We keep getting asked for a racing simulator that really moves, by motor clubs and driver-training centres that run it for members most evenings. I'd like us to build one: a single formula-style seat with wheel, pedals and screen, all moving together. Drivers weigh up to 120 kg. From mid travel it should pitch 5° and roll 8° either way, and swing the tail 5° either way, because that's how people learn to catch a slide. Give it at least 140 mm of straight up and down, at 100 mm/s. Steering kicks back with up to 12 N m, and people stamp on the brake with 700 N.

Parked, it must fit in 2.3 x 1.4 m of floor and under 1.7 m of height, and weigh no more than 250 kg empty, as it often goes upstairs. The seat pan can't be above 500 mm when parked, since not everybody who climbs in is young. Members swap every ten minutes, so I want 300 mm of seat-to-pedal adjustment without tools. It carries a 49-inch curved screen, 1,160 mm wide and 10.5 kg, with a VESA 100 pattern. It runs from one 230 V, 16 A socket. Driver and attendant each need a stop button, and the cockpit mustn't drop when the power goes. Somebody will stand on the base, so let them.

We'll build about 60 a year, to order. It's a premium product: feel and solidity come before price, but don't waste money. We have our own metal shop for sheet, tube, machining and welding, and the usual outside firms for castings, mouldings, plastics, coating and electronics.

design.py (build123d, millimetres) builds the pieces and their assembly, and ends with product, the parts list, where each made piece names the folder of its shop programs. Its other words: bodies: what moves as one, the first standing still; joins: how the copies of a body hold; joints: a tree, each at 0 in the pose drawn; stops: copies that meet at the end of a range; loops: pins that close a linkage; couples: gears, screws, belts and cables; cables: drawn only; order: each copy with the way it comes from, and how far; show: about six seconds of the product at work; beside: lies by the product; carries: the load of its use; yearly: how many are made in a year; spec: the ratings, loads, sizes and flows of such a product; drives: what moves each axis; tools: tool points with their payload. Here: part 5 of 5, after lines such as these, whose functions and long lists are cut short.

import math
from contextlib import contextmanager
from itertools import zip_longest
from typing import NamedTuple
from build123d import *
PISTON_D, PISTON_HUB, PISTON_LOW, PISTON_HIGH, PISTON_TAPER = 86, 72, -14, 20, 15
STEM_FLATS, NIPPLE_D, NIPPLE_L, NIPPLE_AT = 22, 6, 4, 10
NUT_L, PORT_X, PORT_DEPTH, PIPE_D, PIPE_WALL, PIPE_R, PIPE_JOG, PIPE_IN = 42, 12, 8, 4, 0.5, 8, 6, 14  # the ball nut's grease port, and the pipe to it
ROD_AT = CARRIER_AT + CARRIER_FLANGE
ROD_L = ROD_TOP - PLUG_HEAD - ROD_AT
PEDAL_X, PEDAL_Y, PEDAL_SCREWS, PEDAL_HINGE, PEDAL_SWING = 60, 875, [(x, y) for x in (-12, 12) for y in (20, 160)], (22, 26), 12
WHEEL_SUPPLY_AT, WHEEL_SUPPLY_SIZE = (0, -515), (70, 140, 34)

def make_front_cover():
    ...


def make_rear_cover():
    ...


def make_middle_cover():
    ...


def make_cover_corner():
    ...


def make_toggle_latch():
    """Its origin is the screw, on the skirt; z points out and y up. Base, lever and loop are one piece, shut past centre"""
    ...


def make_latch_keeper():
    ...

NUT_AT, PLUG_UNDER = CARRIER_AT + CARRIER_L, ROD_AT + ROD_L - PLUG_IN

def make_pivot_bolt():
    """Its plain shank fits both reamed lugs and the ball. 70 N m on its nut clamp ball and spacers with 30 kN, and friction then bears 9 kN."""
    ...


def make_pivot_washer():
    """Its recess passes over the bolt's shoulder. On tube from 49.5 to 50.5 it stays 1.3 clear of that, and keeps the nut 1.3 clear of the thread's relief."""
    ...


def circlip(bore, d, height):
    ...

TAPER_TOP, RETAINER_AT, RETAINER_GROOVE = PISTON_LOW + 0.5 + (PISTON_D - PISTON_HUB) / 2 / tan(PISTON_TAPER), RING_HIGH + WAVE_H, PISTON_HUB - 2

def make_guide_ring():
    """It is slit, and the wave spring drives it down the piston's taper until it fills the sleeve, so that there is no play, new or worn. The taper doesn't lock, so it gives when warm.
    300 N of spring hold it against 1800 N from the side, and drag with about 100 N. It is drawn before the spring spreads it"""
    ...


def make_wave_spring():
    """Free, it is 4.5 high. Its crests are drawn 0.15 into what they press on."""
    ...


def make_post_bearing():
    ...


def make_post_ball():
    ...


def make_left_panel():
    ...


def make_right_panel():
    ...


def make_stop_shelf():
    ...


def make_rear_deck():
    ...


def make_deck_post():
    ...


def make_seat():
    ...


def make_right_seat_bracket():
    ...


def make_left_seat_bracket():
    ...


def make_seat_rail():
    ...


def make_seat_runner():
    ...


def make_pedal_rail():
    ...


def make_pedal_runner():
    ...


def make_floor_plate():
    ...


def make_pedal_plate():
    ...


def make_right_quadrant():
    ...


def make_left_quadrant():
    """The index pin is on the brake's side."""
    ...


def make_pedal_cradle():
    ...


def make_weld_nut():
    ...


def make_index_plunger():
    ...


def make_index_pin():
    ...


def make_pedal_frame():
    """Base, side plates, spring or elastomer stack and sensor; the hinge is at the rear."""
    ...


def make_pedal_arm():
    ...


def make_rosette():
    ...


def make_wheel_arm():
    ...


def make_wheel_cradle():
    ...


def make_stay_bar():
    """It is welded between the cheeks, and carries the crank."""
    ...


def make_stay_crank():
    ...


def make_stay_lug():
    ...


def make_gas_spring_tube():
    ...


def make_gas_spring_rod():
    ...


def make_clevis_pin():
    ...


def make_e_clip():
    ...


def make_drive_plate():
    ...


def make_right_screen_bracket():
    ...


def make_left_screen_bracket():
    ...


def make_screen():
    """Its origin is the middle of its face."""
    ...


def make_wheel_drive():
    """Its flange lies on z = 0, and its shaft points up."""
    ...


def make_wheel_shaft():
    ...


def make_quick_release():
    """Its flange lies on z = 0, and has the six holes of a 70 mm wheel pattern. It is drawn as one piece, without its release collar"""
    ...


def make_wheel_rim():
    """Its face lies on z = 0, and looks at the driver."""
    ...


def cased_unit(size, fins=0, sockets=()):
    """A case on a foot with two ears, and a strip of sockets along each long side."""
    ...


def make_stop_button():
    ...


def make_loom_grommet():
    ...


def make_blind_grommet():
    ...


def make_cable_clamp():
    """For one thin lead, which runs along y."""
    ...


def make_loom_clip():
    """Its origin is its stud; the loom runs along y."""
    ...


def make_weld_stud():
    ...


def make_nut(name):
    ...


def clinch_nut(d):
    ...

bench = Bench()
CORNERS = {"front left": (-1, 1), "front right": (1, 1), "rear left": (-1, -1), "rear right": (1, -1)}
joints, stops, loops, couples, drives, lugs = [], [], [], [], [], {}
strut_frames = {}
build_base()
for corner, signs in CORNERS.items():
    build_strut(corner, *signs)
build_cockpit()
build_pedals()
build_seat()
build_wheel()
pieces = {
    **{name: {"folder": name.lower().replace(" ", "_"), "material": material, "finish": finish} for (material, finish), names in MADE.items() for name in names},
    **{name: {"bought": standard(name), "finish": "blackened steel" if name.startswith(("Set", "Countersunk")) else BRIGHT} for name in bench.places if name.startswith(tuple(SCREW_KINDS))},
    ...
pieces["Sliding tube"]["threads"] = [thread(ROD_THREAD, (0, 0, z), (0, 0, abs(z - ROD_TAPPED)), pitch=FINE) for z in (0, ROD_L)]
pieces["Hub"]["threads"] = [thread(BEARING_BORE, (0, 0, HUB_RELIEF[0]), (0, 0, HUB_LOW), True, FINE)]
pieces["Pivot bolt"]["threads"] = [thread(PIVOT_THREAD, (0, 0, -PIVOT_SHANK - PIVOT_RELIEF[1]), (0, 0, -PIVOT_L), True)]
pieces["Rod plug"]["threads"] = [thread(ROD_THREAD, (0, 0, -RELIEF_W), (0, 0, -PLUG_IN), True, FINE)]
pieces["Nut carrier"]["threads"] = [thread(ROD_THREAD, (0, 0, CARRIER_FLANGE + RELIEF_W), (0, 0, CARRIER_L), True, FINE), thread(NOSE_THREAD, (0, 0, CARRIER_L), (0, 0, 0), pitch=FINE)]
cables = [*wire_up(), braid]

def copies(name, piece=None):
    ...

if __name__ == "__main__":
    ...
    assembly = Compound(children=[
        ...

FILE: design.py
        *copies("Guide ring", make_guide_ring()),  # Guide ring
        *copies("Wave spring", make_wave_spring()),  # Wave spring
        *copies("Retaining ring", circlip(RETAINER_GROOVE, PISTON_HUB + 7, 1.2)),  # Retaining ring
        *copies("Post bearing", make_post_bearing()),  # Post bearing
        *copies("Post bearing ball", make_post_ball()),  # Post bearing ball
        *copies("Piston circlip", circlip(31, 37, 1.5)),  # Piston circlip
        *copies("Post circlip", circlip(19, 23.6, 1.2)),  # Post circlip
        *copies("Floor plate", make_floor_plate()),  # Floor plate
        *copies("Clinch nut M6", clinch_nut(6)),  # Clinch nut M6
        *copies("Pedal rail", make_pedal_rail()),  # Pedal rail
        *copies("Pedal runner", make_pedal_runner()),  # Pedal runner
        *copies("Pedal plate", make_pedal_plate()),  # Pedal plate
        *copies("Left quadrant", make_left_quadrant()),  # Left quadrant
        *copies("Weld nut", make_weld_nut()),  # Weld nut
        *copies("Right quadrant", make_right_quadrant()),  # Right quadrant
        *copies("Pedal cradle", make_pedal_cradle()),  # Pedal cradle
        *copies("Brake pedal frame", make_pedal_frame()),  # Brake pedal frame
        *copies("Brake pedal arm", make_pedal_arm()),  # Brake pedal arm
        *copies("Throttle pedal frame", make_pedal_frame()),  # Throttle pedal frame
        *copies("Throttle pedal arm", make_pedal_arm()),  # Throttle pedal arm
        *copies("Index plunger", make_index_plunger()),  # Index plunger
        *copies("Index pin", make_index_pin()),  # Index pin
        *copies("Seat rail", make_seat_rail()),  # Seat rail
        *copies("Seat runner", make_seat_runner()),  # Seat runner
        *copies("Left seat bracket", make_left_seat_bracket()),  # Left seat bracket
        *copies("Right seat bracket", make_right_seat_bracket()),  # Right seat bracket
        *copies("Seat", make_seat()),  # Seat
        *copies("Wheel arm", make_wheel_arm()),  # Wheel arm
        *copies("Wheel cradle", make_wheel_cradle()),  # Wheel cradle
        *copies("Stay lug", make_stay_lug()),  # Stay lug
        *copies("Stay bar", make_stay_bar()),  # Stay bar
        *copies("Stay crank", make_stay_crank()),  # Stay crank
        *copies("Gas spring tube", make_gas_spring_tube()),  # Gas spring tube
        *copies("Gas spring rod", make_gas_spring_rod()),  # Gas spring rod
        *copies("Clevis pin", make_clevis_pin()),  # Clevis pin
        *copies("E-clip", make_e_clip()),  # E-clip
        *copies("Stop button", make_stop_button()),  # Stop button
        *copies("Drive plate", make_drive_plate()),  # Drive plate
        *copies("Wheel drive", make_wheel_drive()),  # Wheel drive
        *copies("Wheel drive shaft", make_wheel_shaft()),  # Wheel drive shaft
        *copies("Wheel rim", make_wheel_rim()),  # Wheel rim
        *copies("Quick release", make_quick_release()),  # Quick release
        *copies("Rosette", make_rosette()),  # Rosette
        *copies("Left screen bracket", make_left_screen_bracket()),  # Left screen bracket
        *copies("Right screen bracket", make_right_screen_bracket()),  # Right screen bracket
        *copies("Screen", make_screen()),  # Screen
        *copies("Wheel supply", cased_unit(WHEEL_SUPPLY_SIZE)),  # Wheel supply
        *copies("Deck post", make_deck_post()),  # Deck post
        *copies("Rear deck", make_rear_deck()),  # Rear deck
        *copies("Stop shelf", make_stop_shelf()),  # Stop shelf
        *copies("Weld stud", make_weld_stud()),  # Weld stud
        *copies("Loom clip", make_loom_clip()),  # Loom clip
        *copies("Cable clamp", make_cable_clamp()),  # Cable clamp
        *copies("Left panel", make_left_panel()),  # Left panel
        *copies("Right panel", make_right_panel()),  # Right panel
        *copies("Front cover", make_front_cover()),  # Front cover
        *copies("Cover corner", make_cover_corner()),  # Cover corner
        *copies("Rear cover", make_rear_cover()),  # Rear cover
        *copies("Loom grommet", make_loom_grommet()),  # Loom grommet
        *copies("Blind grommet", make_blind_grommet()),  # Blind grommet
        *copies("Middle cover", make_middle_cover()),  # Middle cover
        *copies("Latch keeper", make_latch_keeper()),  # Latch keeper
        *copies("Toggle latch", make_toggle_latch()),  # Toggle latch
        *copies("Button screw M5x12, thread lock"),  # Button screw M5x12, thread lock
        *copies("Button screw M8x16, thread lock"),  # Button screw M8x16, thread lock
        *copies("Button screw M4x6, thread lock"),  # Button screw M4x6, thread lock
        *copies("Cap screw M4x45"),  # Cap screw M4x45
        *copies("Lock nut M4"),  # Lock nut M4
        *copies("Button screw M4x8"),  # Button screw M4x8
        *copies("Button screw M3x6, thread lock"),  # Button screw M3x6, thread lock
        *copies("Cap screw M5x20, thread lock"),  # Cap screw M5x20, thread lock
        *copies("Cap screw M5x30, thread lock"),  # Cap screw M5x30, thread lock
        *copies("Set screw M5x6, thread lock"),  # Set screw M5x6, thread lock
        *copies("Button screw M6x30, thread lock"),  # Button screw M6x30, thread lock
        *copies("Countersunk screw M4x12, thread lock"),  # Countersunk screw M4x12, thread lock
        *copies("Jam nut M16"),  # Jam nut M16
        *copies("Pivot bolt", make_pivot_bolt()),  # Pivot bolt
        *copies("Pivot washer", make_pivot_washer()),  # Pivot washer
        *copies("Lock nut M12", make_nut("ISO7040 M12")),  # Lock nut M12
        *copies("Cap screw M16x50, thread lock"),  # Cap screw M16x50, thread lock
        *copies("Cap screw M6x10, thread lock"),  # Cap screw M6x10, thread lock
        *copies("Cap screw M6x12, thread lock"),  # Cap screw M6x12, thread lock
        *copies("Button screw M5x16, thread lock"),  # Button screw M5x16, thread lock
        *copies("Button screw M6x12, thread lock"),  # Button screw M6x12, thread lock
        *copies("Button screw M6x16, thread lock"),  # Button screw M6x16, thread lock
        *copies("Button screw M6x10, thread lock"),  # Button screw M6x10, thread lock
        *copies("Cap screw M8x20"),  # Cap screw M8x20
        *copies("Lock nut M8"),  # Lock nut M8
        *copies("Button screw M8x12, thread lock"),  # Button screw M8x12, thread lock
        *copies("Cap screw M6x16"),  # Cap screw M6x16
        *copies("Lock nut M6"),  # Lock nut M6
        *copies("Button screw M4x12"),  # Button screw M4x12
        *copies("Cap screw M8x16, thread lock"),  # Cap screw M8x16, thread lock
        *copies("Cap screw M5x16, thread lock"),  # Cap screw M5x16, thread lock
        *copies("Set screw M8x10, thread lock"),  # Set screw M8x10, thread lock
        *copies("Cap screw M8x30"),  # Cap screw M8x30
        *copies("Cap screw M6x25"),  # Cap screw M6x25
        *copies("Cap screw M6x16, thread lock"),  # Cap screw M6x16, thread lock
        *copies("Button screw M4x10"),  # Button screw M4x10
        *copies("Button screw M4x12, thread lock"),  # Button screw M4x12, thread lock
        *copies("Button screw M5x8, thread lock"),  # Button screw M5x8, thread lock
    ])


def in_strut(x, z):
    return list((strut_frames["rear right"] * Pos(x, 0, z)).position)


def struts(front_left, front_right, rear_left, rear_right):
    return {f"{name} strut": out for name, out in zip(CORNERS, (front_left, front_right, rear_left, rear_right))}


product = {
    "name": "Racing motion simulator with four struts and a front post",
    "yearly": 60,
    "pieces": pieces,
    "bodies": bench.bodies,
    "joins": bench.joins,
    "joints": joints,
    "stops": stops,
    "loops": loops,
    "couples": couples,
    "drives": drives,
    "tools": [{"on": "Seat-1", "at": [0, -235, 417], "payload_kg": 120}],
    "carries": [{"on": ["Seat-1"], "newtons": 1200}],
    "beside": ["Stop pendant-1"],
    "cables": cables,
    "order": bench.order,
    "show": [
        {"move": {**struts(85, 85, 15, 15), "throttle": PEDAL_SWING}, "seconds": 1},
        {"move": {**struts(-20, -20, 80, 80), "throttle": 0, "brake": PEDAL_SWING}, "seconds": 1.2},
        {"move": {**struts(65, 0, 65, 0), "brake": 0, "steering": 90}, "seconds": 1},
        {"move": {**struts(0, 65, 0, 65), "steering": -90}, "seconds": 1},
        {"move": {**struts(30, 30, 65, 0), "steering": 45, "throttle": 8}, "seconds": 0.9},
        {"move": {**struts(0, 0, 0, 0), "steering": 0, "throttle": 0}, "seconds": 0.9},
    ],
    "spec": {"grams": 210000, "volts": 230, "watts": 1400, "mates": [["Screen-1", "VESA 100"]], "loads": [{"joint": "brake", "newtons": 700}],
             "flows": [{"of": "grease", "bar": 5, "in": in_strut(0, ROD_AT + ROD_L + NIPPLE_AT), "out": in_strut(-PORT_X, NUT_AT + NUT_L - PORT_DEPTH - 2), "bore": 2}]},
}
